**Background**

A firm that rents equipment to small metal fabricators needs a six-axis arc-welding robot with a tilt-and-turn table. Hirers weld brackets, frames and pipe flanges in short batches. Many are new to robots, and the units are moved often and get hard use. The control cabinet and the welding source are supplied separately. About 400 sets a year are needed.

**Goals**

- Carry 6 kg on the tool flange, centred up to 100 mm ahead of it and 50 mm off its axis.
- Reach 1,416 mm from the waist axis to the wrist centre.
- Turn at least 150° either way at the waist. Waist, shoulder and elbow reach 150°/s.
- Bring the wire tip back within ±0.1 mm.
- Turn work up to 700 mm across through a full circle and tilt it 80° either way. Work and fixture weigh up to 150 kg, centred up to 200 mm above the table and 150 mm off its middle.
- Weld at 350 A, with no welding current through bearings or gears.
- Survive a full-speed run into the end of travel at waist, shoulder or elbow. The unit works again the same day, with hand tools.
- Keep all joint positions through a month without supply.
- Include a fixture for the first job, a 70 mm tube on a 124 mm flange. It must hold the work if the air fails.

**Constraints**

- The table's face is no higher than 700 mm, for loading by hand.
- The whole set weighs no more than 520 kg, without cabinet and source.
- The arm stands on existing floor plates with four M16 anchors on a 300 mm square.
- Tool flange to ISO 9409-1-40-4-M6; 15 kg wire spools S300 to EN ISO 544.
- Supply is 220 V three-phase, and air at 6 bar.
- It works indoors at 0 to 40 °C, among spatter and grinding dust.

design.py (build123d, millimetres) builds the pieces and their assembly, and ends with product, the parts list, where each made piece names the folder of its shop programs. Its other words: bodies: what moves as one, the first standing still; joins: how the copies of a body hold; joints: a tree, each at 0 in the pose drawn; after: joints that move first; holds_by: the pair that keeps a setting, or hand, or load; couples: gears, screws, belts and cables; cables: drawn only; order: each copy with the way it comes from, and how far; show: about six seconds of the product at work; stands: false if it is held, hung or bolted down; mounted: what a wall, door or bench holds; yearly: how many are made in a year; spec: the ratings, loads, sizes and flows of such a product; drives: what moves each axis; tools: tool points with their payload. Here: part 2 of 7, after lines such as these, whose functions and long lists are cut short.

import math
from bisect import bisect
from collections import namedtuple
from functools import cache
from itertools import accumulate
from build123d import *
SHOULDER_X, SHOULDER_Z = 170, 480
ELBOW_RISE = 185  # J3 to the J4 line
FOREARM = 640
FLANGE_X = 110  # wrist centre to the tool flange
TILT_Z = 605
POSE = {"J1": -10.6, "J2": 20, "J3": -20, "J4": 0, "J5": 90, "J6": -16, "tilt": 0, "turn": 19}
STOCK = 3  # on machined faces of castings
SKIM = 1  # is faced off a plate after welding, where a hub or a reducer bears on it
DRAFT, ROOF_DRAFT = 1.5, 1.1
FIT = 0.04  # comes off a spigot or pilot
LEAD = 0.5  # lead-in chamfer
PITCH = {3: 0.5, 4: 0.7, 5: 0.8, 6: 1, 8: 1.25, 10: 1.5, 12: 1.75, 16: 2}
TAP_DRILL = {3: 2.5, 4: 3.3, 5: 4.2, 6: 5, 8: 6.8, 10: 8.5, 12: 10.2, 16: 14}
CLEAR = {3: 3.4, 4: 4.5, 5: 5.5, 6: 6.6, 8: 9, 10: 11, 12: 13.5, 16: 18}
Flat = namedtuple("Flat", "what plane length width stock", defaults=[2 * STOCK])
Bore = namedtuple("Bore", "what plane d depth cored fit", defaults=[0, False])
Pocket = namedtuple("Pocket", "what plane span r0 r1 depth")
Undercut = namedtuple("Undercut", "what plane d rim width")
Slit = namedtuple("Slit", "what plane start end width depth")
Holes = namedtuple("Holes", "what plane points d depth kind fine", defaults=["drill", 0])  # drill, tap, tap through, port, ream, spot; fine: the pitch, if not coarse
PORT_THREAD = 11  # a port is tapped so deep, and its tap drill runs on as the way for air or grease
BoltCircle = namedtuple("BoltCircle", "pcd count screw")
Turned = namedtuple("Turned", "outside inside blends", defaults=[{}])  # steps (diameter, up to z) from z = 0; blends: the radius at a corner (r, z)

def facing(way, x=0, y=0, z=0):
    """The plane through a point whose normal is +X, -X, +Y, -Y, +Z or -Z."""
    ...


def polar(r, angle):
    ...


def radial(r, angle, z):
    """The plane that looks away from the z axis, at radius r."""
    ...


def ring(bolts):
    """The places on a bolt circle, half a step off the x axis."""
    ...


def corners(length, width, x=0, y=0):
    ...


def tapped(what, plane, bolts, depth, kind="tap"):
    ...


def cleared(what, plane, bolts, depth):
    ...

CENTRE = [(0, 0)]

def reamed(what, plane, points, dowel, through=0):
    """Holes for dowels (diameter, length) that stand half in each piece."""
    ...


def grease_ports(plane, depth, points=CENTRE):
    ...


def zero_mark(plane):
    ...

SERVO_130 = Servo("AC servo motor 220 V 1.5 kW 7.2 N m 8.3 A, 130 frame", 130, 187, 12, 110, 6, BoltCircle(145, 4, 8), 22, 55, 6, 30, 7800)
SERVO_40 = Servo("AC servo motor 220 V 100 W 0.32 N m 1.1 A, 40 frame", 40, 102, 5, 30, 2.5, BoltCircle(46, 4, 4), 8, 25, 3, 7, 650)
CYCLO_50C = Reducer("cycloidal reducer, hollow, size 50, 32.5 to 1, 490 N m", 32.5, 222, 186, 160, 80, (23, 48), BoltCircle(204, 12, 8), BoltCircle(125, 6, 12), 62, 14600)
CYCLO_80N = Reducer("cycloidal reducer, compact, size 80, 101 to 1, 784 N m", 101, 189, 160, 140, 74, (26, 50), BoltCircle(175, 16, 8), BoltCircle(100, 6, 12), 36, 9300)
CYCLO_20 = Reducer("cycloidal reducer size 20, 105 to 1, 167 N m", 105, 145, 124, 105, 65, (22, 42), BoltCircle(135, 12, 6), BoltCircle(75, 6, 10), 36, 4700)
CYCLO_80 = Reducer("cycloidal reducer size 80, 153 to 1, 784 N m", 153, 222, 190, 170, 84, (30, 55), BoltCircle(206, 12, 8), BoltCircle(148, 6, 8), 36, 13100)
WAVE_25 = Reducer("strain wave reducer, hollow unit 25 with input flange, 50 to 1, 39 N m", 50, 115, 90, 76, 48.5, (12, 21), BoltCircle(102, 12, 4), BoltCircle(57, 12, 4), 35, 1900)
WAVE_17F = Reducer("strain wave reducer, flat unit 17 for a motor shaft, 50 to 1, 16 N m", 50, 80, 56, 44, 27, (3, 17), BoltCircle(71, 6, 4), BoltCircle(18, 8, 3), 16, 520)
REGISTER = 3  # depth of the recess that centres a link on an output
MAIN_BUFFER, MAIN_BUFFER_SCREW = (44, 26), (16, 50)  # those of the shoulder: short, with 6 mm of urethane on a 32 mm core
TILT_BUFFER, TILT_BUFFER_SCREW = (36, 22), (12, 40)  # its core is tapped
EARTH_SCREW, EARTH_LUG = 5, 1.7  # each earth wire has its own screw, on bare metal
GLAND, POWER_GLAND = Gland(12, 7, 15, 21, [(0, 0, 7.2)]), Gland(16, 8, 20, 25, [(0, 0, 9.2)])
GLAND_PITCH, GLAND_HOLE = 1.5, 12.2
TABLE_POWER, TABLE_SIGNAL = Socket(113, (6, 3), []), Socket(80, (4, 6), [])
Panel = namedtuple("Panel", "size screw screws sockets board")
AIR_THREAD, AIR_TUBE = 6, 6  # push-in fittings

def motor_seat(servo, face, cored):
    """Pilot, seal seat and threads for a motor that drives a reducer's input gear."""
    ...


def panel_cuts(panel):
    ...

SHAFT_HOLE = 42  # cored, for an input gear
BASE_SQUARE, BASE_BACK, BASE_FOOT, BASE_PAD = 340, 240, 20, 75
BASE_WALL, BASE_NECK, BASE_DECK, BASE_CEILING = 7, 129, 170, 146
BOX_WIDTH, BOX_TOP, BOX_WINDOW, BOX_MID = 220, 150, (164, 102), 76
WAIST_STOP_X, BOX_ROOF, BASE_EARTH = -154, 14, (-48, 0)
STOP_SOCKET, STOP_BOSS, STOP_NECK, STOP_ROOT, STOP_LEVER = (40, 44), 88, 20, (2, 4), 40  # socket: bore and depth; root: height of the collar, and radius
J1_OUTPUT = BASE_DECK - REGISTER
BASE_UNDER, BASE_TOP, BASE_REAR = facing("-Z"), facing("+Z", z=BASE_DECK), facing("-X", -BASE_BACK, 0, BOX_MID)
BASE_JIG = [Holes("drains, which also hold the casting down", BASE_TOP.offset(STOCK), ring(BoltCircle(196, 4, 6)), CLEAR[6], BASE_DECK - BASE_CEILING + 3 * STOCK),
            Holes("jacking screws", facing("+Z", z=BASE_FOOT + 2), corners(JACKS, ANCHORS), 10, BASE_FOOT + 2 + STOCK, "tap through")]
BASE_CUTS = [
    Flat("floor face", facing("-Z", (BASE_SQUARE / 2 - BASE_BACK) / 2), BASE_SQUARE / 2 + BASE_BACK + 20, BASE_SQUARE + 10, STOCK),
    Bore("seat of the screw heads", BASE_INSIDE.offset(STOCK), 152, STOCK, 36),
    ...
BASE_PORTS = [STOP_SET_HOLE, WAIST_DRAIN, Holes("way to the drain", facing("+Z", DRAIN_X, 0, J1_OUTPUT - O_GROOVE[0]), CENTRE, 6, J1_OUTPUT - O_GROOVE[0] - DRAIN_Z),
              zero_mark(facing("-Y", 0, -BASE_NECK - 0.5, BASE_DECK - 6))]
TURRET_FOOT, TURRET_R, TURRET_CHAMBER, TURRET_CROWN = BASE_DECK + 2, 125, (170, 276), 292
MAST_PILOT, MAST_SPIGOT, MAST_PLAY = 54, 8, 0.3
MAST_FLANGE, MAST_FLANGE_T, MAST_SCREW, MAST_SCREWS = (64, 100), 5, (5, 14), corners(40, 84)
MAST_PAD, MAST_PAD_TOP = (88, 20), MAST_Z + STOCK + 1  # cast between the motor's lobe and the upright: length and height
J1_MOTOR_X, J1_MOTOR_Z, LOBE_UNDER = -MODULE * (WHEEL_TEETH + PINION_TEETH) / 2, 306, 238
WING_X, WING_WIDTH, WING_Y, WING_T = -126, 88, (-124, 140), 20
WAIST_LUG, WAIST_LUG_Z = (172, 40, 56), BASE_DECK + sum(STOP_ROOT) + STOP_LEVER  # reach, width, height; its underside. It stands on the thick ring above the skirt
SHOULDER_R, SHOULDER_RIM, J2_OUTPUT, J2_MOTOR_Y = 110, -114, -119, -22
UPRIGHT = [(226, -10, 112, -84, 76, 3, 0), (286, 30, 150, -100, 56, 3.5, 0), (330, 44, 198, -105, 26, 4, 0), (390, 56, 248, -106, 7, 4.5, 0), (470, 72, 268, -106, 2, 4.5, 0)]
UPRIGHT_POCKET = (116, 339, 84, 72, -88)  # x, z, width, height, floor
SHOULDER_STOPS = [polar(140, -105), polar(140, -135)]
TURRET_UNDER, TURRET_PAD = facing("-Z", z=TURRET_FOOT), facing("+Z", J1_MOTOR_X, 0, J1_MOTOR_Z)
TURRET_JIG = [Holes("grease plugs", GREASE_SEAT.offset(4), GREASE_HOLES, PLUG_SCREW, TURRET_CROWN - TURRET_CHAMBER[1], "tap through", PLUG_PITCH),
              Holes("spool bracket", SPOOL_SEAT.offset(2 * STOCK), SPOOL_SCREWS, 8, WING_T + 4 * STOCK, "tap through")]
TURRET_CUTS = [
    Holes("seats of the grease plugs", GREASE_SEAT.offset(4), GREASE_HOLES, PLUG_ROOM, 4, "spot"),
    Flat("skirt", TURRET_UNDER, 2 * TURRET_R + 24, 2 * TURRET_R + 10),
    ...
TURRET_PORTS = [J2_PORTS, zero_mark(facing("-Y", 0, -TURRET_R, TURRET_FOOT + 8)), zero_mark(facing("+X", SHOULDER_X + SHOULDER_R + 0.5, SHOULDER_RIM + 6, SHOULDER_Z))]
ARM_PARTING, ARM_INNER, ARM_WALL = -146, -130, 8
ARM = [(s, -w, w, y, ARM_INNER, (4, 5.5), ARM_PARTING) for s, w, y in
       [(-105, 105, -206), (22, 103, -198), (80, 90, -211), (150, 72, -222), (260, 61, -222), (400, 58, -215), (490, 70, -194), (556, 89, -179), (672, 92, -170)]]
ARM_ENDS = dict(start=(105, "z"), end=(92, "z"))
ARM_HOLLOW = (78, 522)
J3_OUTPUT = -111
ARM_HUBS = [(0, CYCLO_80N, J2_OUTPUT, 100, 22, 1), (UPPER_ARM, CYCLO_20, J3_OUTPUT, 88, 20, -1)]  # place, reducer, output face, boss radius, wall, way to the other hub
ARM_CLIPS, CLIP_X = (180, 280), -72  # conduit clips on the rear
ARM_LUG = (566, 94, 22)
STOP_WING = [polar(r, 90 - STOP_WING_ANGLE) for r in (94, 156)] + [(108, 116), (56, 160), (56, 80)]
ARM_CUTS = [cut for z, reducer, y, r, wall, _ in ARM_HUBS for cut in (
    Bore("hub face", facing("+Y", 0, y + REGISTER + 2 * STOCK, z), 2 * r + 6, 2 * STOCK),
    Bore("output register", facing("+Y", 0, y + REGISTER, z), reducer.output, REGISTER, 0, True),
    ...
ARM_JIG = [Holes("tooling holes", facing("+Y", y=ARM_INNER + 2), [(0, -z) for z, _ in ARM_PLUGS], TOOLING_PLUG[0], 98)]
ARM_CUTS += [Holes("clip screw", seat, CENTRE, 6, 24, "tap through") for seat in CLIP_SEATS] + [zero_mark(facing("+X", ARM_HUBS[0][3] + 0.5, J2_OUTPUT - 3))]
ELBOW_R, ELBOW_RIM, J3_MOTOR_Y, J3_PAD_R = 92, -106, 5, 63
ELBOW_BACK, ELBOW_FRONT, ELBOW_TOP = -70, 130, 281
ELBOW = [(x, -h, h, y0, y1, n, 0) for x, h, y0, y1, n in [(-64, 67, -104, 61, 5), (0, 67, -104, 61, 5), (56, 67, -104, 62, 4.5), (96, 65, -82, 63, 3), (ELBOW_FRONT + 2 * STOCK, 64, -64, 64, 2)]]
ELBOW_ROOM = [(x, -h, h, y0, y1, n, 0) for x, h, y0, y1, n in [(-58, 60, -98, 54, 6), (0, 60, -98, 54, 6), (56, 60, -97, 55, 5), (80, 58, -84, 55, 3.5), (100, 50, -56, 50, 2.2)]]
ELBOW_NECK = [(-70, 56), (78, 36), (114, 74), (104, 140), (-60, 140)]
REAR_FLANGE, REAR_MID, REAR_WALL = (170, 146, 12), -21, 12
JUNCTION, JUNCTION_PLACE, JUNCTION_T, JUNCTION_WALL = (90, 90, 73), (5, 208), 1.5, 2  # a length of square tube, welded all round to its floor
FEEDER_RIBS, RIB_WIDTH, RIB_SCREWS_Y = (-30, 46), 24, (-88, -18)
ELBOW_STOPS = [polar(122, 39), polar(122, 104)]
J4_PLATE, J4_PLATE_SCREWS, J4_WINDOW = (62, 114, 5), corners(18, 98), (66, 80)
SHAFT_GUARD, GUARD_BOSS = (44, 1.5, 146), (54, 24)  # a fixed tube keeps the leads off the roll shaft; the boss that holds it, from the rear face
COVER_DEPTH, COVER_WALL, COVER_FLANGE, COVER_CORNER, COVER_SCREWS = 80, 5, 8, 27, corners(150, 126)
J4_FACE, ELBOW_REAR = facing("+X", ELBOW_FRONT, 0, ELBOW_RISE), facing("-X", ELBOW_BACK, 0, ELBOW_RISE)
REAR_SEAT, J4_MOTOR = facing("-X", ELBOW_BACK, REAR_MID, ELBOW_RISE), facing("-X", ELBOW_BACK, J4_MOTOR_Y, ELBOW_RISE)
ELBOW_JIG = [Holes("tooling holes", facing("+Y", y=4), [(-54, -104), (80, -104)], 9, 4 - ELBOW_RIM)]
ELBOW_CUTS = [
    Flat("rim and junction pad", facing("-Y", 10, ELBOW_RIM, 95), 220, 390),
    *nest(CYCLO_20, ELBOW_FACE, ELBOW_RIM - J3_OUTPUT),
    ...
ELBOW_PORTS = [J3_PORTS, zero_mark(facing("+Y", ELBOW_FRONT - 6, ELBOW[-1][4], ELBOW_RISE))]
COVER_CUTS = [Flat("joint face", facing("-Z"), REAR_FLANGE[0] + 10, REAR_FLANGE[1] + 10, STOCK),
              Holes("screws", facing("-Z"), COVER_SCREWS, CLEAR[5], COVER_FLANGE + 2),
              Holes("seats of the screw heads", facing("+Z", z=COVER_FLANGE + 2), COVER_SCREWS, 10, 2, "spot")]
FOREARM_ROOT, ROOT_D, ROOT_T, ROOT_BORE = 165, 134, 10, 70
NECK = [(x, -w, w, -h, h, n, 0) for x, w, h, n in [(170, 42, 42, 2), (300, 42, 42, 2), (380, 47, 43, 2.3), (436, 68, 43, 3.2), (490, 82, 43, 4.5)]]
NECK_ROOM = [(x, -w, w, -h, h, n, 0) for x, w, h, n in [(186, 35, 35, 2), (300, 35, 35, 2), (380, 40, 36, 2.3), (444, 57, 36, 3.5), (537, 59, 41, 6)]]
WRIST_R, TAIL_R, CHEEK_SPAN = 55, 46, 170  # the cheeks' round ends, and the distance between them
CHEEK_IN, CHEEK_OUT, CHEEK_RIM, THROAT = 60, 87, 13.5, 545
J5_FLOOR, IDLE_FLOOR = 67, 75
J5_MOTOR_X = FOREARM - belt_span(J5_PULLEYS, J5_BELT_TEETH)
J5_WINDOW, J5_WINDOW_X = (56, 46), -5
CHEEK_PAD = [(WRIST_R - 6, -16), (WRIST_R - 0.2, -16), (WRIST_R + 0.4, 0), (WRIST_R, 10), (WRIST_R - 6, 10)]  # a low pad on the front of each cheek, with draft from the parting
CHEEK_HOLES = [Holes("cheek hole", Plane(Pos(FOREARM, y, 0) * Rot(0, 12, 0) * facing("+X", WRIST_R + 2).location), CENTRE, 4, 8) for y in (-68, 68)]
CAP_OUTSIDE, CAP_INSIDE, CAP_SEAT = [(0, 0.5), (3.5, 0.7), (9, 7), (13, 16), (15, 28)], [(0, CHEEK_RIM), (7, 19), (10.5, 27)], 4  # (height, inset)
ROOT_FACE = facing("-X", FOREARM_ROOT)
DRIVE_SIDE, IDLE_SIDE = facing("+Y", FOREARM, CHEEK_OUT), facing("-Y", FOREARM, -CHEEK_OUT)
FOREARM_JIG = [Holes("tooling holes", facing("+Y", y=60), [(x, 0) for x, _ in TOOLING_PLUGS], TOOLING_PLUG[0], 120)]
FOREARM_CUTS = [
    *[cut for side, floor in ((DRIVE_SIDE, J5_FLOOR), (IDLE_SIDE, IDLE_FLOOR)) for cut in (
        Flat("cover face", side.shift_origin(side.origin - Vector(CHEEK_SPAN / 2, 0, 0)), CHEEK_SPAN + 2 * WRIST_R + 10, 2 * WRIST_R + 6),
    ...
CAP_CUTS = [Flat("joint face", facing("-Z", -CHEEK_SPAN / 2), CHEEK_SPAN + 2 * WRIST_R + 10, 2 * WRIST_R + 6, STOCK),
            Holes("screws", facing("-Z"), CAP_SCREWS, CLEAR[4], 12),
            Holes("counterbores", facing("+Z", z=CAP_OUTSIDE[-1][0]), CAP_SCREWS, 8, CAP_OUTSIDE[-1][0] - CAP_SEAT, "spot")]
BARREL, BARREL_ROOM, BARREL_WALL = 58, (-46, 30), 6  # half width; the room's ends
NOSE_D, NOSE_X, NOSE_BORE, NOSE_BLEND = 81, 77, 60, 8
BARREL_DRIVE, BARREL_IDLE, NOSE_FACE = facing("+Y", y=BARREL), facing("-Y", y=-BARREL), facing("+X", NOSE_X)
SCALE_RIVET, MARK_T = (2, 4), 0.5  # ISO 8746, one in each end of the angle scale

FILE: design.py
SCALE_RIVETS = [Holes("scale rivet", Plane(Pos(0, 7.5 - BARREL, 0) * Rot(0, angle, 0) * facing("+X", WRIST_R).location), CENTRE, *SCALE_RIVET) for angle in (-126, -56)]
J6_MOTOR_X, ADAPTOR_FLANGE = 62, 4
ADAPTOR_LENGTH = NOSE_X + ADAPTOR_FLANGE - J6_MOTOR_X
ADAPTOR = Turned([(NOSE_BORE - FIT, NOSE_X - J6_MOTOR_X), (WAVE_17F.od, ADAPTOR_LENGTH)], [(SERVO_40.pilot, 8), (WAVE_17F.pilot, ADAPTOR_LENGTH)])
ADAPTOR_CUTS = [tapped("motor screws", facing("-Z"), SERVO_40.bolts, 8, "tap through"), cleared("reducer screws", facing("-Z", z=NOSE_X - J6_MOTOR_X), WAVE_17F.case_bolts, ADAPTOR_FLANGE)]
J6_OUTPUT = NOSE_X + ADAPTOR_FLANGE + WAVE_17F.flange[1]
FLANGE_LENGTH, TOOL_BOLTS, TOOL_DOWEL = FLANGE_X - J6_OUTPUT + 2, BoltCircle(40, 4, 6), [(20, 0)]  # ISO 9409-1-40-4-M6
TOOL_PIN = (6, 10)  # the spigot centres the tool, and this diamond pin clocks it
TOOL_FLANGE = Turned([(56, FLANGE_LENGTH - 6), (50 - FIT, FLANGE_LENGTH)], [(WAVE_17F.output, 2), (8, FLANGE_LENGTH - 8), (25, FLANGE_LENGTH)])
FLANGE_FACE = facing("+Z", z=FLANGE_LENGTH)
TOOL_FLANGE_CUTS = [tapped("tool screws", FLANGE_FACE, TOOL_BOLTS, FLANGE_LENGTH, "tap through"), Holes("dowel hole", FLANGE_FACE, TOOL_DOWEL, TOOL_PIN[0], 6, "ream"),
                    cleared("J6 output screws", FLANGE_FACE.offset(-8), WAVE_17F.output_bolts, FLANGE_LENGTH - 8), zero_mark(facing("-Y", 0, -TOOL_FLANGE.outside[0][0] / 2, 4.5))]

# ---- Torch and its holder, from the tool flange, with z up toward the wrist
MOUNT, MOUNT_SCREWS = (74, 52), [(22, 0), (0, 22), (-22, 0), (0, -22)]  # collision mount
HOLDER_PLATE, HOLDER_ARM_X, HOLDER_T = (60, 12), 55, 20
HOLDER_TOP = -MOUNT[1] - HOLDER_PLATE[1]
HOLDER_OUTLINE = [(-20, 0), (-20, -14), (-13, -26), (-13, -84), (-30, -98), (-30, -134), (34, -140), (46, -122), (42, -90), (13, -90), (13, -26), (20, -14), (20, 0)]
HOLDER_SCREWS, CLAMP_SCREWS, PINCH_SCREWS = [(0, -10), (0, 10)], [(-14, 0), (14, 0)], [(-27, 0), (27, 0)]
HOLDER_DOWEL = (4, 10)  # a round one and a diamond pin in each joint of the holder, and one that keys the torch, so that the wire's tip comes back to its place
MOUNT_DOWELS, HOLDER_DOWELS, CLAMP_DOWELS = [polar(25, 22.5), polar(25, 202.5)], [(5.5, -15), (-5.5, 15)], [(-22, -8), (22, 8)]
TORCH_X, TORCH_SEAT, CLAMP_Z, CLAMP, CLAMP_SLIT = 104, 40, -179, (74, 29.5, 29), 1  # clamp: width, height, depth of the cap
TORCH_SEAT_LENGTH = 30  # between the handle's two shoulders; the clamp clears both, and the key sets the torch's height
TORCH_TOP, TORCH_NECK, TORCH_BEND, TORCH_ANGLE, TORCH_TURN, TORCH_NOSE = -44, 22, -328, 30, 131, 60
CLAMP_BACK = TORCH_X - HOLDER_ARM_X - HOLDER_T / 2
HOLDER_PLATE_CUTS = [Holes("mount screws", facing("+Z", z=HOLDER_PLATE[1]), MOUNT_SCREWS, CLEAR[5], HOLDER_PLATE[1]),
                     Holes("arm screws", facing("+Z", HOLDER_ARM_X, 0, HOLDER_PLATE[1]), HOLDER_SCREWS, CLEAR[6], HOLDER_PLATE[1]),
                     reamed("mount dowels", facing("+Z", z=HOLDER_PLATE[1]), MOUNT_DOWELS, HOLDER_DOWEL),
                     reamed("arm dowels", facing("+Z", HOLDER_ARM_X, 0, HOLDER_PLATE[1]), HOLDER_DOWELS, HOLDER_DOWEL, HOLDER_PLATE[1])]
HOLDER_ARM_CUTS = [Holes("clamp screws", facing("+Z", 0, CLAMP_Z - HOLDER_TOP, HOLDER_T), CLAMP_SCREWS, CLEAR[6], HOLDER_T),
                   Holes("plate screws", facing("+Y", z=HOLDER_T / 2), [(v, u) for u, v in HOLDER_SCREWS], 6, 12, "tap"),
                   reamed("plate dowels", facing("+Y", z=HOLDER_T / 2), [(v, -u) for u, v in HOLDER_DOWELS], HOLDER_DOWEL),
                   reamed("clamp dowels", facing("+Z", 0, CLAMP_Z - HOLDER_TOP, HOLDER_T), [(-u, v) for u, v in CLAMP_DOWELS], HOLDER_DOWEL)]
CLAMP_CUTS = [Holes("pinch screws", facing("+Y", y=-CLAMP_SLIT / 2, z=CLAMP[1] / 2), PINCH_SCREWS, 6, 14, "tap"),
              Holes("arm screws", facing("-Y", y=-CLAMP_BACK, z=CLAMP[1] / 2), CLAMP_SCREWS, 6, 12, "tap"),
              reamed("arm dowels", facing("-Y", y=-CLAMP_BACK, z=CLAMP[1] / 2), CLAMP_DOWELS, HOLDER_DOWEL),
              reamed("torch key", facing("+Y", y=0.5 - TORCH_SEAT / 2, z=CLAMP[1] / 2), CENTRE, HOLDER_DOWEL, HOLDER_DOWEL[1] / 2 + 1)]
CLAMP_CAP_CUTS = [Holes("pinch screws", facing("+Y", y=CLAMP[2], z=CLAMP[1] / 2), PINCH_SCREWS, CLEAR[6], CLAMP[2]),
                  Holes("counterbores", facing("+Y", y=CLAMP[2], z=CLAMP[1] / 2), PINCH_SCREWS, 11, 13, "spot")]

# ---- Positioner: cradle and table, from the tilt axis
TABLE_D, TABLE_T, TABLE_TOP = 800, 12, 15
SLOTS, SLOT_WIDTH, SLOT_ENDS = 8, 14, (118, 338)
TABLE_EYE, TABLE_DOWEL, TABLE_BOLT_TURN = (18, polar(36, -40)), 6, 44
CRADLE_X, CHEEK_T, CRADLE_Y, CRADLE_Z, CRADLE_BEVEL, TRUNNION = 438, 20, 155, (-155, 87), 58, 100
BEAM, GUSSET, GUSSET_T = (40, 80, 4), (53, 104), 10
DECK, DECK_T = 296, 20
DECK_Z = CRADLE_Z[0] + BEAM[1]
TURN_OUTPUT = DECK_Z + SKIM + CYCLO_80.flange[0]
# A disc under the hub, sleeves round its screws and bushes on its dowels insulate the table, so that no welding current passes the reducers
# The three dowels take the drive's peak alone, with 50 MPa on their bushes. The hub's screws are drawn to 14 kN (20 N m), or 56 MPa on their collars. The table is screwed to the hub steel on steel.
DISC_WEB, TABLE_HUB_D, TABLE_HUB_BORE, SCREW_SLEEVE = 4, 180, 120, (11, 23, 3)  # sleeve: its hole, its collar and the collar's height
HUB_SCREWS, HUB_WASHER, HUB_POCKET = ring(CYCLO_80.output_bolts), (8.4, 21, 4), (24, 18)  # DIN 7349; the heads lie sunk, 3 mm clear of the table
TABLE_SCREWS = [polar(CYCLO_80.output_bolts.pcd / 2, 60 * k) for k in range(6)]
TURN_DOWEL, TURN_DOWEL_SINK, TURN_DOWELS, BUSH_SEAT = (10, 30), 12, TABLE_SCREWS[::2], (16, 17)  # ISO 8734; its depth in the reducer's output
DOWEL_BUSH = Turned([(BUSH_SEAT[0] + FIT, BUSH_SEAT[1])], [(TURN_DOWEL[0], BUSH_SEAT[1] - 2)])
DISC_PLAY = 0.2  # its spigot only leads the hub onto the dowels
DISC = Turned([(TABLE_HUB_D, REGISTER + DISC_WEB), (TABLE_HUB_BORE - DISC_PLAY, 2 * REGISTER + DISC_WEB)], [(CYCLO_80.output, REGISTER), (100, 2 * REGISTER + DISC_WEB)])
DISC_TOP = facing("+Z", z=REGISTER + DISC_WEB)
DISC_CUTS = [cleared("hub screws", DISC_TOP, CYCLO_80.output_bolts, REGISTER + DISC_WEB), Holes("ways for the dowels", DISC_TOP, TURN_DOWELS, TURN_DOWEL[0] + 0.5, REGISTER + DISC_WEB)]
TABLE_HUB_LENGTH = TABLE_TOP - TABLE_T - TURN_OUTPUT - DISC_WEB
TABLE_HUB = Turned([(TABLE_HUB_D, TABLE_HUB_LENGTH)], [(TABLE_HUB_BORE, TABLE_HUB_LENGTH - 14)])  # its bare rim is the slip ring
TABLE_PIN, TABLE_PIN_PLACE = (6, 16), (CYCLO_80.output_bolts.pcd / 2, 12)  # a diamond pin clocks the table: its radius and angle
FIXTURE_DOWEL, FIXTURE_DOWELS = (8, 20), [(170, 125), (215, 52)]  # a round dowel and a diamond pin: radius and angle on the table
TABLE_HUB_TOP, TABLE_FACE = facing("+Z", z=TABLE_HUB_LENGTH), facing("+Z", z=TABLE_T)
TABLE_HUB_CUTS = [Holes("hub screws", TABLE_HUB_TOP, HUB_SCREWS, SCREW_SLEEVE[0], TABLE_HUB_LENGTH), *[Bore("pocket of a hub screw", facing("+Z", x, y, TABLE_HUB_LENGTH), *HUB_POCKET) for x, y in HUB_SCREWS],
                  Holes("table screws", TABLE_HUB_TOP, TABLE_SCREWS, 8, 14, "tap"), Holes("centre dowel", TABLE_HUB_TOP, CENTRE, TABLE_DOWEL, 14, "ream"),
                  reamed("table pin", TABLE_HUB_TOP, [polar(*TABLE_PIN_PLACE)], TABLE_PIN), *[Bore("seat of a dowel bush", facing("-Z", x, y), *BUSH_SEAT, 0, True) for x, y in TURN_DOWELS]]
TABLE_CUTS = [Holes("screws", TABLE_FACE.rotated((0, 0, TABLE_BOLT_TURN)), TABLE_SCREWS, CLEAR[8], TABLE_T), Holes("centre dowel", TABLE_FACE, CENTRE, TABLE_DOWEL, TABLE_T, "ream"),
              reamed("table pin", facing("-Z"), [polar(TABLE_PIN_PLACE[0], -TABLE_PIN_PLACE[1] - TABLE_BOLT_TURN)], TABLE_PIN),
              reamed("fixture dowels", TABLE_FACE, [polar(*place) for place in FIXTURE_DOWELS], FIXTURE_DOWEL, TABLE_T), zero_mark(facing("+Z", TABLE_D / 2 - 8, 0, TABLE_T))]
IDLE_BOLTS = BoltCircle(CYCLO_80.output_bolts.pcd, 6, 10)
CHEEK_FACE = facing("+Z", z=CHEEK_T)
CHEEK_BORES = [Bore("hub seat", CHEEK_FACE, 184, SKIM, TRUNNION - 4), Bore("trunnion seat", CHEEK_FACE.offset(-SKIM), TRUNNION, CHEEK_T - SKIM + LEAD, TRUNNION - 4, True)]
CHEEK_JIG = Holes("tooling holes", CHEEK_FACE, [(-70, -125), (70, -125)], 9, CHEEK_T)  # between the beams
DRIVE_CHEEK_HOLES = [CHEEK_JIG, cleared("tilt output screws", CHEEK_FACE, CYCLO_80.output_bolts, CHEEK_T), zero_mark(facing("+Y", 0, CRADLE_Z[1], CHEEK_T / 2))]
IDLE_CHEEK_HOLES = [CHEEK_JIG, tapped("idle flange screws", CHEEK_FACE, IDLE_BOLTS, CHEEK_T, "tap through")]
TILT_STOP_R, TILT_STOP_ANGLE, TILT_LUG = 122, 92, (24, 28, 20)  # two lugs on the drive cheek meet a buffer on the post
TILT_LUG_ANGLE = TILT_STOP_ANGLE + math.degrees(math.asin((TILT_LUG[0] + TILT_BUFFER[0]) / 2 / TILT_STOP_R))


def reducer_seat(face):
    return [Bore("reducer seat", face, CYCLO_80.od + 2, SKIM, CYCLO_80.pilot - 4), Bore("reducer pilot", face.offset(-SKIM), CYCLO_80.pilot, DECK_T - SKIM + LEAD, CYCLO_80.pilot - 4, True)]


DECK_TOP = facing("+Z", z=DECK_T)
REDUCER_SCREWS = tapped("reducer screws", DECK_TOP, CYCLO_80.case_bolts, DECK_T, "tap through")
BRUSH, BRUSH_Z, BRUSH_END, BRUSH_SCREWS = (40, 21), 17, 146, [(131, -33), (131, 33)]  # two brushes, 21 A/cm2 at 350 A; their height on the deck
DECK_BORES = reducer_seat(facing("-Z"))
BRUSH_HOLES = Holes("brush screws", DECK_TOP, [(way * x, y) for way in (1, -1) for x, y in BRUSH_SCREWS], 6, DECK_T, "tap through")
DECK_HOLES = [REDUCER_SCREWS, BRUSH_HOLES]
DRIVE_HOUSING, HOUSING_COLLAR, HOUSING_WAIST, HOUSING_END, HOUSING_WALL = 105, 35, 164, (188, 18), 8
HOUSING_RIB = 8
HOUSING_PORTS = [grease_ports(radial(HOUSING_WAIST / 2 + 0.5, angle, 66), HOUSING_WALL + 6) for angle in (120, 300)]
HOUSING_FOOT, HOUSING_TOP = facing("-Z"), facing("+Z", z=DRIVE_HOUSING)
HOUSING_CUTS = [Flat("reducer face", HOUSING_FOOT, CYCLO_80.od + 6, CYCLO_80.od + 6),
                Bore("reducer pilot", HOUSING_FOOT, CYCLO_80.pilot, CYCLO_80.length - CYCLO_80.flange[1] + 1, CYCLO_80.pilot - 2 * STOCK, True),
                cleared("screws", HOUSING_FOOT, CYCLO_80.case_bolts, HOUSING_COLLAR + 10),
                Flat("motor face", HOUSING_TOP, HOUSING_END[0] + 6, HOUSING_END[0] + 6),
                *motor_seat(SERVO_130, HOUSING_TOP, SHAFT_HOLE),
                Holes("seats of the screw heads", facing("+Z", z=HOUSING_COLLAR + 12), ring(CYCLO_80.case_bolts), 14, 12, "spot")]

# ---- Positioner: frame
POST_X, POST_Y, POST_TOP, POST_BEVEL = 485, 123, 724, 64
TILT_OUTPUT = POST_X + DECK_T - SKIM - CYCLO_80.flange[0]
TILT_HUB_T = TILT_OUTPUT - CRADLE_X - CHEEK_T + SKIM
SPIGOT = 6
TILT_HUB = Turned([(TRUNNION - FIT, SPIGOT), (180, SPIGOT + TILT_HUB_T + REGISTER)], [(80, SPIGOT + TILT_HUB_T), (CYCLO_80.output, SPIGOT + TILT_HUB_T + REGISTER)])
TILT_HUB_CUTS = [cleared("tilt output screws", facing("-Z", z=SPIGOT), CYCLO_80.output_bolts, TILT_HUB_T + REGISTER)]
IDLE_D, IDLE_FLANGE_T = 50, 12
IDLE_FLANGE = Turned([(TRUNNION - FIT, SPIGOT), (180, SPIGOT + IDLE_FLANGE_T)], [(46, SPIGOT + IDLE_FLANGE_T)])
IDLE_FLANGE_CUTS = [cleared("screws", facing("-Z", z=SPIGOT), IDLE_BOLTS, IDLE_FLANGE_T)]
IDLE_SHAFT = Turned([(46 - FIT, SPIGOT + IDLE_FLANGE_T), (IDLE_D - FIT / 2, 130)], [])
PILLOW_X, PILLOW, PILLOW_BOLTS = -530, (206, 60, 21, 57.2, 38), [(0, -79.5), (0, 79.5)]  # UCP210: foot length, width and thickness, centre height, body width
COLUMN_X, COLUMN, COLUMN_CAP = -547, (120, 200, 6), (132, 220, 20)
COLUMN_CAP_CUTS = [Holes("pillow block bolts", facing("+Z", PILLOW_X - COLUMN_X, 0, COLUMN_CAP[2]), PILLOW_BOLTS, 16, COLUMN_CAP[2], "tap through")]
SHIM = 2  # nominal: picked at assembly, to bring the pillow block onto the tilt axis

COLUMN_TOP = TILT_Z - PILLOW[3] - SHIM - COLUMN_CAP[2]
BEAM_CUTS, COLUMN_CUTS = ([Holes("weld vent", facing("+Y", 0, section[1] / 2, 40), CENTRE, 4, section[2] + 1)] for section in (BEAM, COLUMN))
BEAM_Y = CRADLE_Y - 2 - BEAM[0] / 2
LEAD_CLIP, BEAM_CLIPS = (15.2, 18, 3), (250, 320)  # bore, reach from the screw, foot; the screws under the rear beam, for the return cable and the turn motor's leads
BEAM_CUTS += [Holes("clip screws", facing("-Y", 0, -BEAM[1] / 2, CRADLE_X), [(0, x) for x in BEAM_CLIPS], 5, BEAM[2], "tap through")]
FOOT, FOOT_HOLES, SILL = (200, 560, 15), corners(130, 490), (160, 80, 5)
FOOT_JIG = Holes("tooling holes", facing("+Z", z=FOOT[2]), [(-40, -60), (-40, 60)], 9, FOOT[2])  # under the column and the sill
RIB_OUTLINE, RIB_T = [(0, FOOT[2]), (100, FOOT[2]), (48, 600), (16, 660), (0, 660)], 10
BUTTON_BOX, BUTTON_PLACE, BUTTON_SCREWS, BUTTON_PITCH = (74, 106, 52), (530, 547), [(0, -40), (0, 40)], 44  # the box stands behind the post's face, out of the cradle's sweep
RIB_CLIP = (40, 122)
RIB_FACE = facing("+Z", z=RIB_T)
FRONT_RIB_CUTS = [Holes("button box screws", facing("+Z", BUTTON_PLACE[0] - POST_X - DECK_T, BUTTON_PLACE[1], RIB_T), BUTTON_SCREWS, 4, RIB_T, "tap through")]
REAR_RIB_CUTS = [Holes("clip screw", RIB_FACE, [RIB_CLIP], 5, RIB_T, "tap through"), Holes("tooling hole", RIB_FACE, [(24, 540)], CLEAR[5], RIB_T)]
# The table's terminal box: a length of the column's section, welded all round to the post, between the ribs. Its leads enter from below
TERMINAL_LENGTH, TERMINAL_Z, TERMINAL_EARTH = 68, 330, (-12, -10)
TABLE_PANEL = Panel((COLUMN[0] + 4, COLUMN[1] + 4), 6, corners(90, 172), [(TABLE_POWER, (0, -52)), (TABLE_SIGNAL, (0, 52))], (0, 0))
TERMINAL_SEAT, TERMINAL_FLOOR = facing("+Z", 0, TERMINAL_Z - TILT_Z, DECK_T), facing("-Y", y=-COLUMN[1] / 2)
POWER_INLETS, SIGNAL_INLETS = [(-16, 22), (16, 22)], [(-30, 48), (30, 48), (0, 48)]
TERMINAL_CUTS = [Holes("glands", TERMINAL_FLOOR, places, gland.d, COLUMN[2], "tap through", GLAND_PITCH) for places, gland in ((POWER_INLETS, POWER_GLAND), (SIGNAL_INLETS, GLAND))]
TABLE_PANEL_CUTS = panel_cuts(TABLE_PANEL)
POST_BORES = reducer_seat(DECK_TOP)
PANEL_POST_HOLES = Holes("panel posts", TERMINAL_SEAT, TABLE_PANEL.screws, TABLE_PANEL.screw, DECK_T, "tap through")
POST_HOLES = [REDUCER_SCREWS, Holes("stop screw", DECK_TOP, [(0, -TILT_STOP_R)], CLEAR[TILT_BUFFER_SCREW[0]], DECK_T), zero_mark(facing("+Y", 0, POST_TOP - TILT_Z, DECK_T / 2)),
              PANEL_POST_HOLES, Holes("earth screw", TERMINAL_SEAT, [TERMINAL_EARTH], EARTH_SCREW, 10, "tap")]

# ---- Fixture and work, from the middle of the table's face
FIXTURE_X, FIXTURE_Y, FIXTURE_H, LEDGE_X, LEDGE_H = (-165, 88), (78, 226), 66, 148, 20
WORK_PLACE, WORK_FLANGE, WORK_TUBE, WORK_RISE, WORK_BEND, WORK_TURN = (-41, 157), (124, 7), (70, 2), 62, (150, 42), 112
WORK_DOWEL, WORK_DOWEL_R = (6, 16), 52  # behind the register: the work goes in one way only
SWING_CLAMPS, SWING_BODY, SWING_TURN, SWING_LIFT = [(-124, 184), (50, 150)], (36, 50), 90, 12
SWING_SCREWS, SWING_SINK = [(x, -y) for x, y in SWING_CLAMPS], 10  # from below
FIXTURE_SCREWS = [polar(184, POSE["turn"] + 45), polar(204, POSE["turn"] + 90)]  # up through two slots, behind the cradle's rear beam, where a straight driver reaches them
STOP_PIN, VALVE, VALVE_PLACE, VALVE_SCREWS = (130, 102), (40, 72, 34), (118, 166), [(0, -26), (0, 26)]
LEDGE = facing("+Z", z=LEDGE_H)
AIR_LEVELS, SWING_RINGS = (-32, -12), (-39, -22, -4.5)  # below the fixture's top: the grooves that open and shut a clamp, and the O-rings between them
AIR_SIDE, AIR_REAR = facing("-X", FIXTURE_X[0], 0, FIXTURE_H), facing("+Y", 0, FIXTURE_Y[1], FIXTURE_H)
SIDE_PORTS, AIR_INLET = [(SWING_CLAMPS[0][1], -z) for z in AIR_LEVELS], (116, 30)
INLET_STUD, INLET_NIPPLE = (8, 10), 24  # the nipple stands so far off the wall that a hand can push a 27 mm coupler onto it
REAR_PORTS = [(SWING_CLAMPS[1][0] + x, -z) for z in AIR_LEVELS for x in (10, -10)]  # in and out
AIR_CUTS = [Holes("ports of the left clamp", AIR_SIDE, SIDE_PORTS, AIR_THREAD, 26, "port"), Holes("ports of the right clamp", AIR_REAR, REAR_PORTS, AIR_THREAD, 65, "port"),
            Holes("air inlet", AIR_SIDE, [AIR_INLET], INLET_STUD[0], INLET_STUD[1] + 2, "tap")]
FIXTURE_CUTS = [Holes("table screws", facing("-Z"), [(x, -y) for x, y in FIXTURE_SCREWS], 12, 18, "tap"),
                Holes("swing clamp screws", facing("-Z"), SWING_SCREWS, CLEAR[8], FIXTURE_H - SWING_BODY[1] + 1),
                Holes("counterbores", facing("-Z"), SWING_SCREWS, 14, SWING_SINK, "spot"),
                *[Bore("seat of a swing clamp", facing("+Z", *place, FIXTURE_H), SWING_BODY[0], SWING_BODY[1], 0, True) for place in SWING_CLAMPS],
                Bore("register for the work", facing("+Z", *WORK_PLACE, FIXTURE_H), 64, 6, 0, True),
                reamed("table dowels", facing("-Z"), [polar(r, -angle - POSE["turn"]) for r, angle in FIXTURE_DOWELS], FIXTURE_DOWEL),
                reamed("work dowel", facing("+Z", *WORK_PLACE, FIXTURE_H), [(0, WORK_DOWEL_R)], WORK_DOWEL),
                Holes("stop pin", LEDGE, [STOP_PIN], 10, 12, "tap"),
                Holes("valve screws", facing("+Z", *VALVE_PLACE, LEDGE_H), VALVE_SCREWS, 4, 10, "tap")]


# ======== Sculpted bodies ========

def section(x, y0, y1, z0, z1, n, mid, slope, side):
    """The outline across X at x: y0 to y1 wide at height mid, z0 to z1 high. n: 2 an ellipse, 3 full, 6 nearly square; (above, below) if they differ. Both halves lean in from mid by slope, the draft."""
    y, half, edges = (y0 + y1) / 2, (y1 - y0) / 2, []
    for high, power in zip((z1 - mid, z0 - mid), n if isinstance(n, tuple) else (n, n)):
        if abs(high) < 1e-6:
            edges.append(Edge.make_line((x, y1, mid), (x, y0, mid)))
            continue
        lean = min(slope * abs(high), 0.6 * half)
        turns = [k * math.pi / 400 for k in range(401)]
        rise = [abs(math.sin(t)) ** (2 / power) if 0 < k < 400 else 0 for k, t in enumerate(turns)]
        fine = [complex(y + (half - lean * r) * math.copysign(abs(math.cos(t)) ** (2 / power), math.cos(t)), mid + high * r) for t, r in zip(turns, rise)]
        run = [0, *accumulate(abs(b - a) for a, b in zip(fine, fine[1:]))]
        spots = [(bisect(run, s := run[-1] * k / 12) - 1, s) for k in range(1, 12)]
        points = [fine[0], *(fine[i] + (fine[i + 1] - fine[i]) * ((s - run[i]) / (run[i + 1] - run[i])) for i, s in spots), fine[-1]]
        ways = [Vector(0, -lean, way * high).normalized() * (run[-1] / 12) for way in (1, -1)]
        edges.append(Edge.make_spline([Vector(x, p.real, p.imag) for p in points], ways, parameters=list(range(13)), scale=False))
    return Wire([edges[side < 0], Edge.make_line((x, y0, mid), (x, y1, mid))] if side else edges)


def rounded(s, depth, how):
    """Rows that close the end s over depth: a "dome", a barrel about "y" or "z" (which narrows at its tip, for draft), or "flat" with an edge of that radius."""
    x, y0, y1, z0, z1, n, mid = s
    y, out = (y0 + y1) / 2, []
    for f in (0.12, 0.2, 0.3, 0.4, 0.5, 0.6, 0.7, 0.8, 0.87, 0.93, 0.97, 0.99, 1):
        fy, fz = {"dome": (f, f), "y": (1, f), "z": (f, 1 - (1 - f) ** 4 * 1.3), "flat": (1, 1)}[how]
        edge = abs(depth) * (1 - f) * (how == "flat")
        out.append((x + depth * (1 - math.sqrt(1 - f * f)), y + (y0 - y) * fy + edge, y + (y1 - y) * fy - edge, mid + (z0 - mid) * fz + edge, mid + (z1 - mid) * fz - edge, n, mid))
    return out


def even(rows):
    """Rows at even steps, on curves that pass through the given ones and never overshoot them: a loft through uneven sections bulges."""
    flat = [(*r[:5], *(r[5] if isinstance(r[5], tuple) else (r[5], r[5])), r[6]) for r in rows]
    steps = [math.hypot(b[0] - a[0], max(abs(v - u) for u, v in zip(a[1:5], b[1:5]))) for a, b in zip(flat, flat[1:])]
    rates = [[(v - u) / h for u, v in zip(a, b)] for a, b, h in zip(flat, flat[1:], steps)]
    slopes = [rates[0], *([2 * p * q / (p + q) if p * q > 0 else 0 for p, q in zip(a, b)] for a, b in zip(rates, rates[1:])), rates[-1]]
    out, count = [], min(max(round(sum(steps) / 15), 20), 40)
    for i in range(count):
        s, k = i * sum(steps) / (count - 1), 0
        while k < len(steps) - 1 and s > steps[k]:
            s, k = s - steps[k], k + 1
        t, h = s / steps[k], steps[k]
        r = [(1 + 2 * t) * (1 - t) ** 2 * a + t * (1 - t) ** 2 * h * p + t * t * (3 - 2 * t) * b + t * t * (t - 1) * h * q for a, b, p, q in zip(flat[k], flat[k + 1], slopes[k], slopes[k + 1])]
        out.append((*r[:5], (r[5], r[6]), r[7]))
    return out


def laid(rows, wall, start, end, past):
    rows = [(*r[:5], r[5] if len(r) > 5 else 2.5, r[6] if len(r) > 6 else (r[3] + r[4]) / 2) for r in rows]
    if wall:
        slope = lambda k, i: (rows[min(k + 1, len(rows) - 1)][i] - rows[max(k - 1, 0)][i]) / (rows[min(k + 1, len(rows) - 1)][0] - rows[max(k - 1, 0)][0])
        rows = [(r[0], *(r[i] + wall * math.hypot(1, slope(k, i)) * (1 if i % 2 else -1) for i in range(1, 5)), *r[5:]) for k, r in enumerate(rows)]
    for way, how in ((1, start), (-1, end)):
        first, rest = (rows[0], rows[1:]) if way > 0 else (rows[-1], rows[-2::-1])
        first = (first[0] + way * (wall if how else -past * bool(wall)), *first[1:])
        rows = ((rounded(first, way * max(how[0] - wall, 1), how[1]) if how else [first]) + rest)[::way]
    return even(rows)


def body(rows, wall=0.0, start=None, end=None, side=0, past=1.0, draft=1.5, at=Plane.XY):
    """A smooth solid along X through rows (x, y0, y1, z0, z1, n, mid); n and mid may be left off; mid = z0 (a flat bottom) is for solid bodies with square or dome ends only.
    start, end: (depth, "dome", "y", "z" or "flat") closes that end inside the first or last x, round or with an edge radius, and the next row lies further in than depth; None cuts it square and leaves it open.
    With wall: the room inside, which runs past an open end. side: 1 or -1 gives only what lies above or below mid; a room then reaches 1 past it, so that a half shell is the one less the other. at: where X, Y and Z lie."""
    rows = [(*r[:6], r[6] - side * bool(wall)) for r in laid(rows, wall, start, end, past)]
    near = [(rows[max(k - 1, 0)], rows[min(k + 1, len(rows) - 1)]) for k in range(len(rows))]
    steep = [min(math.hypot(1, max(abs(b[1] - a[1]), abs(b[2] - a[2])) / (b[0] - a[0])), 4) for a, b in near]
    return Solid.make_loft([at * section(*r, math.tan(math.radians(draft)) * s, side) for r, s in zip(rows, steep)])


# ======== Features ========

UP = (Align.CENTER, Align.CENTER, Align.MIN)
DOWN = (Align.CENTER, Align.CENTER, Align.MAX)
CUT = Mode.SUBTRACT


def spin(profile, plane=Plane.XY, mode=Mode.ADD, blends=()):
    """Revolves a profile of (radius, height) about the plane's normal; blends: (corner, radius)."""
    with BuildSketch(Plane(plane.origin, plane.x_dir, -plane.y_dir)) as half:
        Polygon(*profile, align=None)
        for corner, radius in blends:
            fillet(half.vertices().sort_by_distance(Vector(profile[corner]))[0], radius)
    revolve(half.sketch, Axis(plane.origin, plane.z_dir), mode=mode)


def round_bar(d, low, high, plane=Plane.XY, points=CENTRE, mode=Mode.ADD):
    with Locations(plane.offset(low)), Locations(*points):
        Cylinder(d / 2, high - low, align=UP, mode=mode)


def block(length, width, height, plane=Plane.XY, points=CENTRE, radius=0, taper=0, mode=Mode.ADD):
    with BuildSketch(plane) as outline:
        with Locations(*points):
            RectangleRounded(length, width, radius) if radius else Rectangle(length, width)
    extrude(outline.sketch, height, dir=plane.z_dir, taper=taper, mode=mode)


def boss(d, height, plane, points=CENTRE, mode=Mode.ADD):
    """A round boss with draft, d across at its top."""
    with Locations(plane), Locations(*points):
        Cone(d / 2 + height * math.tan(math.radians(DRAFT)), d / 2, height, align=UP, mode=mode)


def roof(face, pull, reach):
    """Gives draft to an end that stands square to the parting, and leaves stock on the face."""
    drop = reach * math.tan(math.radians(ROOF_DRAFT))
    with BuildSketch(Plane(face.offset(STOCK + 1).origin, face.z_dir, face.z_dir.cross(facing(pull).z_dir))) as beyond:
        Polygon((0, 0), (-drop, reach), (20, reach), (20, -reach), (-drop, -reach), align=None)
    extrude(beyond.sketch, reach, both=True, mode=CUT)


def racetrack(span, r0, r1, plane=Plane.XY):
    """The outline round two circles: r0 at the origin and r1 at x = -span."""
    sine = (r0 - r1) / span
    cosine = math.sqrt(1 - sine ** 2)
    a, b = (-r0 * sine, r0 * cosine), (-span - r1 * sine, r1 * cosine)
    with BuildSketch(plane) as outline:
        with BuildLine():
            ThreePointArc((a[0], -a[1]), (r0, 0), a)
            Line(a, b)
            ThreePointArc(b, (-span - r1, 0), (b[0], -b[1]))
            Line((b[0], -b[1]), (a[0], -a[1]))
        make_face()
    return outline.sketch


def machine(cuts):
    """Takes faces, bores, pockets and holes out of the part that is being built."""
    for cut in cuts:
        if isinstance(cut, Flat):
            block(cut.length, cut.width, cut.stock + STOCK, cut.plane, mode=CUT)
        elif isinstance(cut, Bore):
            r, lead = cut.d / 2, LEAD * cut.fit
            mouth = [(r, -lead), (r + lead, 0)] if lead else [(r, 0)]
            spin([(0, -cut.depth), (r, -cut.depth), *mouth, (0, 0)], cut.plane, CUT)
        elif isinstance(cut, Pocket):
            extrude(racetrack(cut.span, cut.r0, cut.r1, cut.plane), cut.depth, dir=-cut.plane.z_dir, mode=CUT)
        elif isinstance(cut, Undercut):
            spin([(cut.d / 2, 0), (cut.rim / 2, 0), (cut.rim / 2, -cut.width), (cut.d / 2, -cut.width)], cut.plane, CUT)
        elif isinstance(cut, Slit):
            with BuildSketch(cut.plane) as slit:
                SlotCenterPoint((Vector(cut.start) + Vector(cut.end)) / 2, cut.end, cut.width)
            extrude(slit.sketch, cut.depth, dir=-cut.plane.z_dir, mode=CUT)
        elif cut.kind == "port":
            round_bar(cut.d, -PORT_THREAD, 0, cut.plane, cut.points, CUT)
            round_bar(cut.d - cut.fine if cut.fine else TAP_DRILL[cut.d], -cut.depth, 0, cut.plane, cut.points, CUT)
        else:
            round_bar(cut.d, -cut.depth, 0, cut.plane, cut.points, CUT)
            if cut.kind == "tap":
                round_bar(TAP_DRILL[cut.d], -cut.depth - 3 * PITCH[cut.d], 0, cut.plane, cut.points, CUT)


def turned_edge(steps, way, blends):
    """One side of a turned profile, with its outer corners chamfered: way is 1 outside and -1 in a bore."""
    points, z0 = [], 0
    for k, (d, z1) in enumerate(steps):
        r = d / 2
        free0, free1 = (k == 0 or way * (d - steps[k - 1][0]) > 0), (k == len(steps) - 1 or way * (d - steps[k + 1][0]) > 0)
        points += [(r - way * LEAD, z0), (r, z0 + LEAD)] if free0 and (r, z0) not in blends else [(r, z0)]
        points += [(r, z1 - LEAD), (r - way * LEAD, z1)] if free1 and (r, z1) not in blends else [(r, z1)]
        z0 = z1
    return points


def turned_profile(piece):
    """The outside and the bore of a turned piece, each from z = 0 upward."""
    length = piece.outside[-1][1]
    bore = turned_edge(piece.inside, -1, piece.blends) or [(0, 0)]
    if bore[-1][1] < length:
        floor = [(piece.inside[-1][0] / 2, piece.inside[-1][1]), (0, piece.inside[-1][1])] if piece.inside else []
        bore = bore[:-2 if floor else None] + floor + [(0, length)]
    return turned_edge(piece.outside, 1, piece.blends), bore


def lathe_piece(piece, cuts=()):
    outside, bore = turned_profile(piece)
    profile = outside + bore[::-1]
    with BuildPart() as part:
        spin(profile, blends=[(profile.index(corner), radius) for corner, radius in piece.blends.items()])
        machine(cuts)
    return part.part


def casting(outside, core, cuts):
    with BuildPart() as part:
        add(outside)
        add(core, mode=CUT)
        machine(cuts)
    return part.part


# ======== Castings: each has its outside as cast, its core, and its machining ========
# Upper arm, elbow housing, forearm and wrist body are A356, heat-treated to T6 before they are machined.

ALONG_Z = Plane((0, 0, 0), x_dir=(0, 0, 1), z_dir=(0, 1, 0))  # rows that rise along z and part across y


@cache
def base_outside():
    r, floor = BASE_SQUARE / 2 - 5, Plane.XY.offset(-STOCK)
    with BuildPart() as base:
        spin([(0, -STOCK), (r + 1, -STOCK), (r, BASE_FOOT + 12), (BASE_NECK + 1, BASE_CEILING), (BASE_NECK, BASE_DECK + STOCK), (0, BASE_DECK + STOCK)], blends=[(2, 30), (3, 40)])
        block(BASE_PAD, BASE_PAD, BASE_FOOT + 2 + STOCK, floor, corners(BASE_SQUARE - BASE_PAD, BASE_SQUARE - BASE_PAD), 12, DRAFT)
        block(180, BOX_WIDTH, BOX_TOP + STOCK, floor, [(90 - BASE_BACK - 2 * STOCK, 0)], 10, DRAFT)
        boss(STOP_BOSS, BASE_DECK + STOCK - BOX_TOP + 2, facing("+Z", WAIST_STOP_X, 0, BOX_TOP - 2))
    return base.part


@cache
def base_core():
    r, ceiling = BASE_SQUARE / 2 - 5 - BASE_WALL, BASE_CEILING - STOCK
    with BuildPart() as core:
        spin([(0, -STOCK), (r, -STOCK), (r - 1, BASE_FOOT + 10), (BASE_NECK - BASE_WALL + 1, ceiling), (18, ceiling), (18, BASE_DECK + STOCK), (0, BASE_DECK + STOCK)], blends=[(2, 24), (3, 10)])
        block(150, BOX_WIDTH - 2 * BASE_WALL, BOX_TOP - BOX_ROOF + STOCK, Plane.XY.offset(-STOCK), [(75 + 16 - BASE_BACK, 0)], 8, DRAFT)
        block(*BOX_WINDOW, 30, BASE_REAR.offset(-24), radius=10)
        boss(STOP_BOSS, STOP_SOCKET[1], facing("-Z", WAIST_STOP_X, 0, BASE_DECK), mode=CUT)
    return core.part


def make_base():
    return casting(base_outside(), base_core(), BASE_JIG + BASE_CUTS + BASE_PORTS)


def drafted_both_ways(length, width, reach, x, z, radius):
    """A bar across y with draft to both sides of y = 0; reach: (to -y, to +y)."""
    for way, height in zip(("-Y", "+Y"), reach):
        block(length, width, height, facing(way, x, 0, z), radius=radius, taper=DRAFT)


@cache
def turret_outside():
    low, pad = TURRET_FOOT - STOCK, J1_MOTOR_Z + STOCK + 2
    shoulder = facing("-Y", SHOULDER_X, 0, SHOULDER_Z)
    with BuildPart() as turret:
        spin([(0, low - 2), (TURRET_R, low - 2), (TURRET_R, 228), (110, 250), (104, TURRET_CROWN - 12), (80, TURRET_CROWN + 2), (0, TURRET_CROWN + 2)], blends=[(2, 16), (3, 16), (4, 16)])
        roof(TURRET_UNDER, "+Y", TURRET_R + 2)
        roof(facing("+Z", z=TURRET_CROWN - STOCK - 1), "+Y", TURRET_R)
        drafted_both_ways(*MAST_PAD, (MAST_FLANGE[1] / 2,) * 2, 0, MAST_PAD_TOP - MAST_PAD[1] / 2, 6)
        add(body(UPRIGHT, at=ALONG_Z))
        spin([(0, -5), (SHOULDER_R + 2, -5), (SHOULDER_R + 4, 0), (SHOULDER_R, STOCK - SHOULDER_RIM), (0, STOCK - SHOULDER_RIM)], shoulder)
        boss(MAIN_BUFFER[0] + 4, STOCK - SHOULDER_RIM, shoulder, SHOULDER_STOPS)
        drafted_both_ways(SERVO_130.frame + 8, pad - LOBE_UNDER, (68, 68), J1_MOTOR_X, (pad + LOBE_UNDER) / 2, 6)
        drafted_both_ways(WING_WIDTH, WING_T + 10, (-WING_Y[0], WING_Y[1]), WING_X + 1.5, pad + 0.5 - (WING_T + 10) / 2, 6)
        drafted_both_ways(72, WAIST_LUG[2], (WAIST_LUG[1] / 2,) * 2, WAIST_LUG[0] - 36, WAIST_LUG_Z + WAIST_LUG[2] / 2, 6)
    return turret.part


def nest_core(reducer, rim, output, floor):
    """The profile of the core under a reducer's bores, from the housing's rim at height rim down to floor."""
    r, seat = reducer.od / 2 - 1.5, output - reducer.flange[1] + STOCK
    return [(0, rim + 2 * STOCK), (r, rim + 2 * STOCK), (r, seat), (reducer.pilot / 2 - STOCK, seat), (reducer.pilot / 2 - STOCK, floor)]


@cache
def turret_cores():
    """The waist's core, the shoulder's, and the pocket in the upright."""
    roof_z = J1_OUTPUT + CYCLO_50C.length - 1
    with BuildPart() as waist:
        spin([*nest_core(CYCLO_50C, -TURRET_FOOT, -J1_OUTPUT, -roof_z), (TURRET_CHAMBER[0] / 2, -roof_z), (TURRET_CHAMBER[0] / 2, -TURRET_CHAMBER[1]),
              (MAST_PILOT / 2 - STOCK, -TURRET_CHAMBER[1]), (MAST_PILOT / 2 - STOCK, -MAST_PAD_TOP - 2), (0, -MAST_PAD_TOP - 2)], facing("-Z"), blends=[(6, 4)])
        round_bar(SERVO_130.pilot - 2 * STOCK, LOBE_UNDER + 10 - J1_MOTOR_Z, 2 * STOCK, TURRET_PAD)
    floor, motor = -J2_OUTPUT - CYCLO_80N.length - 3, -J2_MOTOR_Y - STOCK
    with BuildPart() as shoulder:
        spin([*nest_core(CYCLO_80N, -SHOULDER_RIM, -J2_OUTPUT, floor), (SHAFT_HOLE / 2, floor), (SHAFT_HOLE / 2, motor), (92, motor), (97, 0), (96, -40), (0, -40)],
             facing("-Y", SHOULDER_X, 0, SHOULDER_Z), blends=[(7, 5)])
    x, z, width, height, y = UPRIGHT_POCKET
    with BuildPart() as pocket:
        drafted_both_ways(width, height, (-y, 70), x, z, 16)
    return waist.part, shoulder.part, pocket.part


def make_turret():
    return casting(turret_outside(), turret_cores(), TURRET_JIG + TURRET_CUTS + TURRET_PORTS)


@cache
def arm_outside():
    with BuildPart() as arm:
        add(body(ARM, at=ALONG_Z, **ARM_ENDS))
        for z, _, y, r, _, _ in ARM_HUBS:
            boss(2 * r, y + REGISTER + STOCK - ARM_PARTING - 1, facing("+Y", 0, ARM_PARTING + 1, z))
        for z in ARM_CLIPS:
            boss(24, 20, facing("-X", CLIP_X + 20, ARM_PARTING, z))
        boss(ARM_LUG[2], 14, facing("+X", ARM_LUG[1] - 10, ARM_PARTING, ARM_LUG[0]))
        with BuildSketch(facing("-Y", y=ARM_PARTING)) as wings:
            Polygon(*STOP_WING, align=None)
            fillet(wings.vertices(), 4)
            mirror(about=Plane.YZ)
        extrude(wings.sketch, J2_OUTPUT - ARM_PARTING, dir=(0, 1, 0), taper=DRAFT)
    return arm.part


def hub_pocket(z, reducer, y, wall, way):
    """The outline of the pocket round a hub's screws, on its floor."""
    r = reducer.output_bolts.pcd / 2 + 17
    floor = Plane((0, y - wall - STOCK, z), x_dir=(0, 0, -way), z_dir=(0, -1, 0))
    return racetrack(r + 10, r, r / 2, floor)


@cache
def arm_core():
    with BuildPart() as core:
        add(body(ARM, ARM_WALL, at=ALONG_Z, **ARM_ENDS))
        block(300, 600, ARM_HOLLOW[1] - ARM_HOLLOW[0], Plane.XY.offset(ARM_HOLLOW[0]), mode=Mode.INTERSECT)
        for z, reducer, y, _, wall, way in ARM_HUBS:
            extrude(hub_pocket(z, reducer, y, wall, way), 100, dir=(0, -1, 0), taper=1)
    return core.part


def make_upper_arm():
    return casting(arm_outside(), arm_core(), ARM_JIG + ARM_CUTS)


ALONG_J4 = facing("+Y", z=ELBOW_RISE)  # rows that run along the J4 line and part across y


@cache
def elbow_outside():
    side, deep = facing("-Y"), STOCK - ELBOW_RIM
    with BuildPart() as elbow:
        add(body(ELBOW, at=ALONG_J4))
        roof(J4_FACE, "+Y", 70)
        spin([(0, -J3_MOTOR_Y - STOCK), (J3_PAD_R, -J3_MOTOR_Y - STOCK), (J3_PAD_R + 3, -4), (ELBOW_R + 1, -4), (ELBOW_R + 3, 0), (ELBOW_R, deep), (0, deep)], side)
        with BuildSketch(side) as neck:
            Polygon(*ELBOW_NECK, align=None)
            fillet(neck.vertices(), 14)
        extrude(neck.sketch, deep - 9, dir=(0, -1, 0), taper=DRAFT)
        extrude(neck.sketch, 3, dir=(0, 1, 0), taper=20)
        boss(28, deep, side, ELBOW_STOPS)
        block(JUNCTION[0] + 8, JUNCTION[1] + 6, deep, facing("-Y", JUNCTION_PLACE[0], 0, JUNCTION_PLACE[1]), radius=10, taper=DRAFT)
        for x in FEEDER_RIBS:
            drafted_both_ways(RIB_WIDTH, 50, (deep - 6, 6), x, ELBOW_TOP + STOCK + 2 - 25, 5)
        drafted_both_ways(REAR_WALL + STOCK + 3, REAR_FLANGE[1] + 4, (REAR_FLANGE[0] / 2 - REAR_MID - 1, REAR_FLANGE[0] / 2 + REAR_MID), ELBOW_BACK + (REAR_WALL - STOCK - 1) / 2, ELBOW_RISE, 3)
    return elbow.part


@cache
def elbow_cores():
    """The core of the J3 nest, and that of the room round J4."""
    floor = -J3_OUTPUT - CYCLO_20.length + 1
    with BuildPart() as nest_:
        spin([*nest_core(CYCLO_20, -ELBOW_RIM, -J3_OUTPUT, floor), (54, floor), (52, 14), (SHAFT_HOLE / 2, 14), (SHAFT_HOLE / 2, -12), (0, -12)], facing("-Y"), blends=[(6, 6)])
    with BuildPart() as room:
        add(body(ELBOW_ROOM, at=ALONG_J4))
        block(104, 50, 66, facing("-Y", 12, -8, 112), radius=14)
        round_bar(WAVE_25.pilot - 2 * STOCK, -40, 2 * STOCK, J4_FACE)
        round_bar(GUARD_BOSS[0], -GUARD_BOSS[1], 0, ELBOW_REAR, mode=CUT)
        round_bar(36, -GUARD_BOSS[1] - 4, 2 * STOCK, ELBOW_REAR)
        block(*J4_WINDOW, 20 + 2 * STOCK, J4_MOTOR.offset(-20), radius=6)
    return nest_.part, room.part

def make_elbow_housing():
    return casting(elbow_outside(), elbow_cores(), ELBOW_JIG + ELBOW_CUTS + ELBOW_PORTS)


def cover_outline(inset, plane):
    """The rear cover's outline, with its corners cut off for the screws."""
    with BuildSketch(plane) as outline:
        Rectangle(REAR_FLANGE[0] - 2 * inset, REAR_FLANGE[1] - 2 * inset)
        chamfer(outline.vertices(), COVER_CORNER + 4 - 0.6 * inset)
        fillet(outline.vertices(), 20 - inset)
    return outline.sketch


def cover_dome(wall):
    """The rear cover's dome, or the room that lies wall inside it."""
    with BuildPart() as dome:
        extrude(cover_outline(1.5 + wall, Plane.XY.offset(-STOCK)), COVER_DEPTH + STOCK - wall, dir=(0, 0, 1), taper=2)
        fillet(dome.edges().group_by(Axis.Z)[-1], 14 - wall)
    return dome.part


def rear_cover_outside():
    with BuildPart() as cover:
        block(*REAR_FLANGE[:2], COVER_FLANGE + 2 + STOCK, Plane.XY.offset(-STOCK), radius=8, taper=DRAFT)
        add(cover_dome(0))
    return cover.part


def make_rear_cover():
    return casting(rear_cover_outside(), cover_dome(COVER_WALL), COVER_CUTS)


@cache
def forearm_outside():
    side = CHEEK_OUT + STOCK
    with BuildPart() as forearm:
        add(body(NECK))
        extrude(racetrack(CHEEK_SPAN, WRIST_R, TAIL_R, facing("+Y", FOREARM)), side + 1, both=True)
        extrude(facing("-Y", FOREARM) * cut_outline(CHEEK_PAD), side + 1, both=True)
        for way in ("+Z", "-Z"):  # draft on the sides, and the fork
            block(400, 2 * side, 60, facing(way, FOREARM - 100), [(0, -2 * side), (0, 2 * side)], taper=-DRAFT, mode=CUT)
            block(200, 2 * CHEEK_IN, 60, facing(way, THROAT + 100), radius=14, taper=-1, mode=CUT)
        spin([(0, -2 * STOCK), (ROOT_D / 2, -2 * STOCK), (ROOT_D / 2, ROOT_T + 1), (43, ROOT_T + 7), (43, ROOT_T + 12), (40, ROOT_T + 24), (0, ROOT_T + 24)], facing("+X", FOREARM_ROOT))
        roof(ROOT_FACE, "+Z", ROOT_D / 2 + 2)
    return forearm.part


def side_core(side, floor):
    """The outline of the core in a cheek's side room, on its floor."""
    return racetrack(CHEEK_SPAN, WRIST_R - CHEEK_RIM - 2, TAIL_R - CHEEK_RIM - 2, side.offset(floor + 2 - CHEEK_OUT))


@cache
def forearm_core():
    with BuildPart() as core:
        add(body(NECK_ROOM))
        round_bar(ROOT_BORE - 2 * STOCK, -30, 2 * STOCK, ROOT_FACE)
        block(*J5_WINDOW, 2 * CHEEK_OUT, facing("+Y", J5_MOTOR_X + J5_WINDOW_X, -CHEEK_OUT), radius=5)
        for side, floor in ((DRIVE_SIDE, J5_FLOOR), (IDLE_SIDE, IDLE_FLOOR)):
            extrude(side_core(side, floor), CHEEK_OUT - floor + 4, dir=side.z_dir)
    return core.part


def make_forearm():
    return casting(forearm_outside(), forearm_core(), FOREARM_JIG + FOREARM_CUTS + CHEEK_HOLES)


def cap_dome(rows):
    """The wrist cover's outside or its room, through rows of (height, inset)."""
    with BuildPart() as dome:
        loft([racetrack(CHEEK_SPAN, WRIST_R - inset, TAIL_R - inset, Plane.XY.offset(z)) for z, inset in [(-STOCK, rows[0][1] - 0.3), *rows[1:]]], ruled=True)
    return dome.part


def make_wrist_cover():
    return casting(cap_dome(CAP_OUTSIDE), cap_dome(CAP_INSIDE), CAP_CUTS)


@cache
def wrist_outside():
    end = BARREL + 2 * STOCK
    with BuildPart() as wrist:
        round_bar(2 * WRIST_R, -end, end, facing("+Y"))
        round_bar(NOSE_D, -NOSE_X, 2 * STOCK, NOSE_FACE)
        fillet(wrist.edges(Select.NEW).filter_by(GeomType.BSPLINE), NOSE_BLEND)
        for face in (BARREL_DRIVE, BARREL_IDLE, NOSE_FACE):
            roof(face, "+Z", WRIST_R + 2)
    return wrist.part
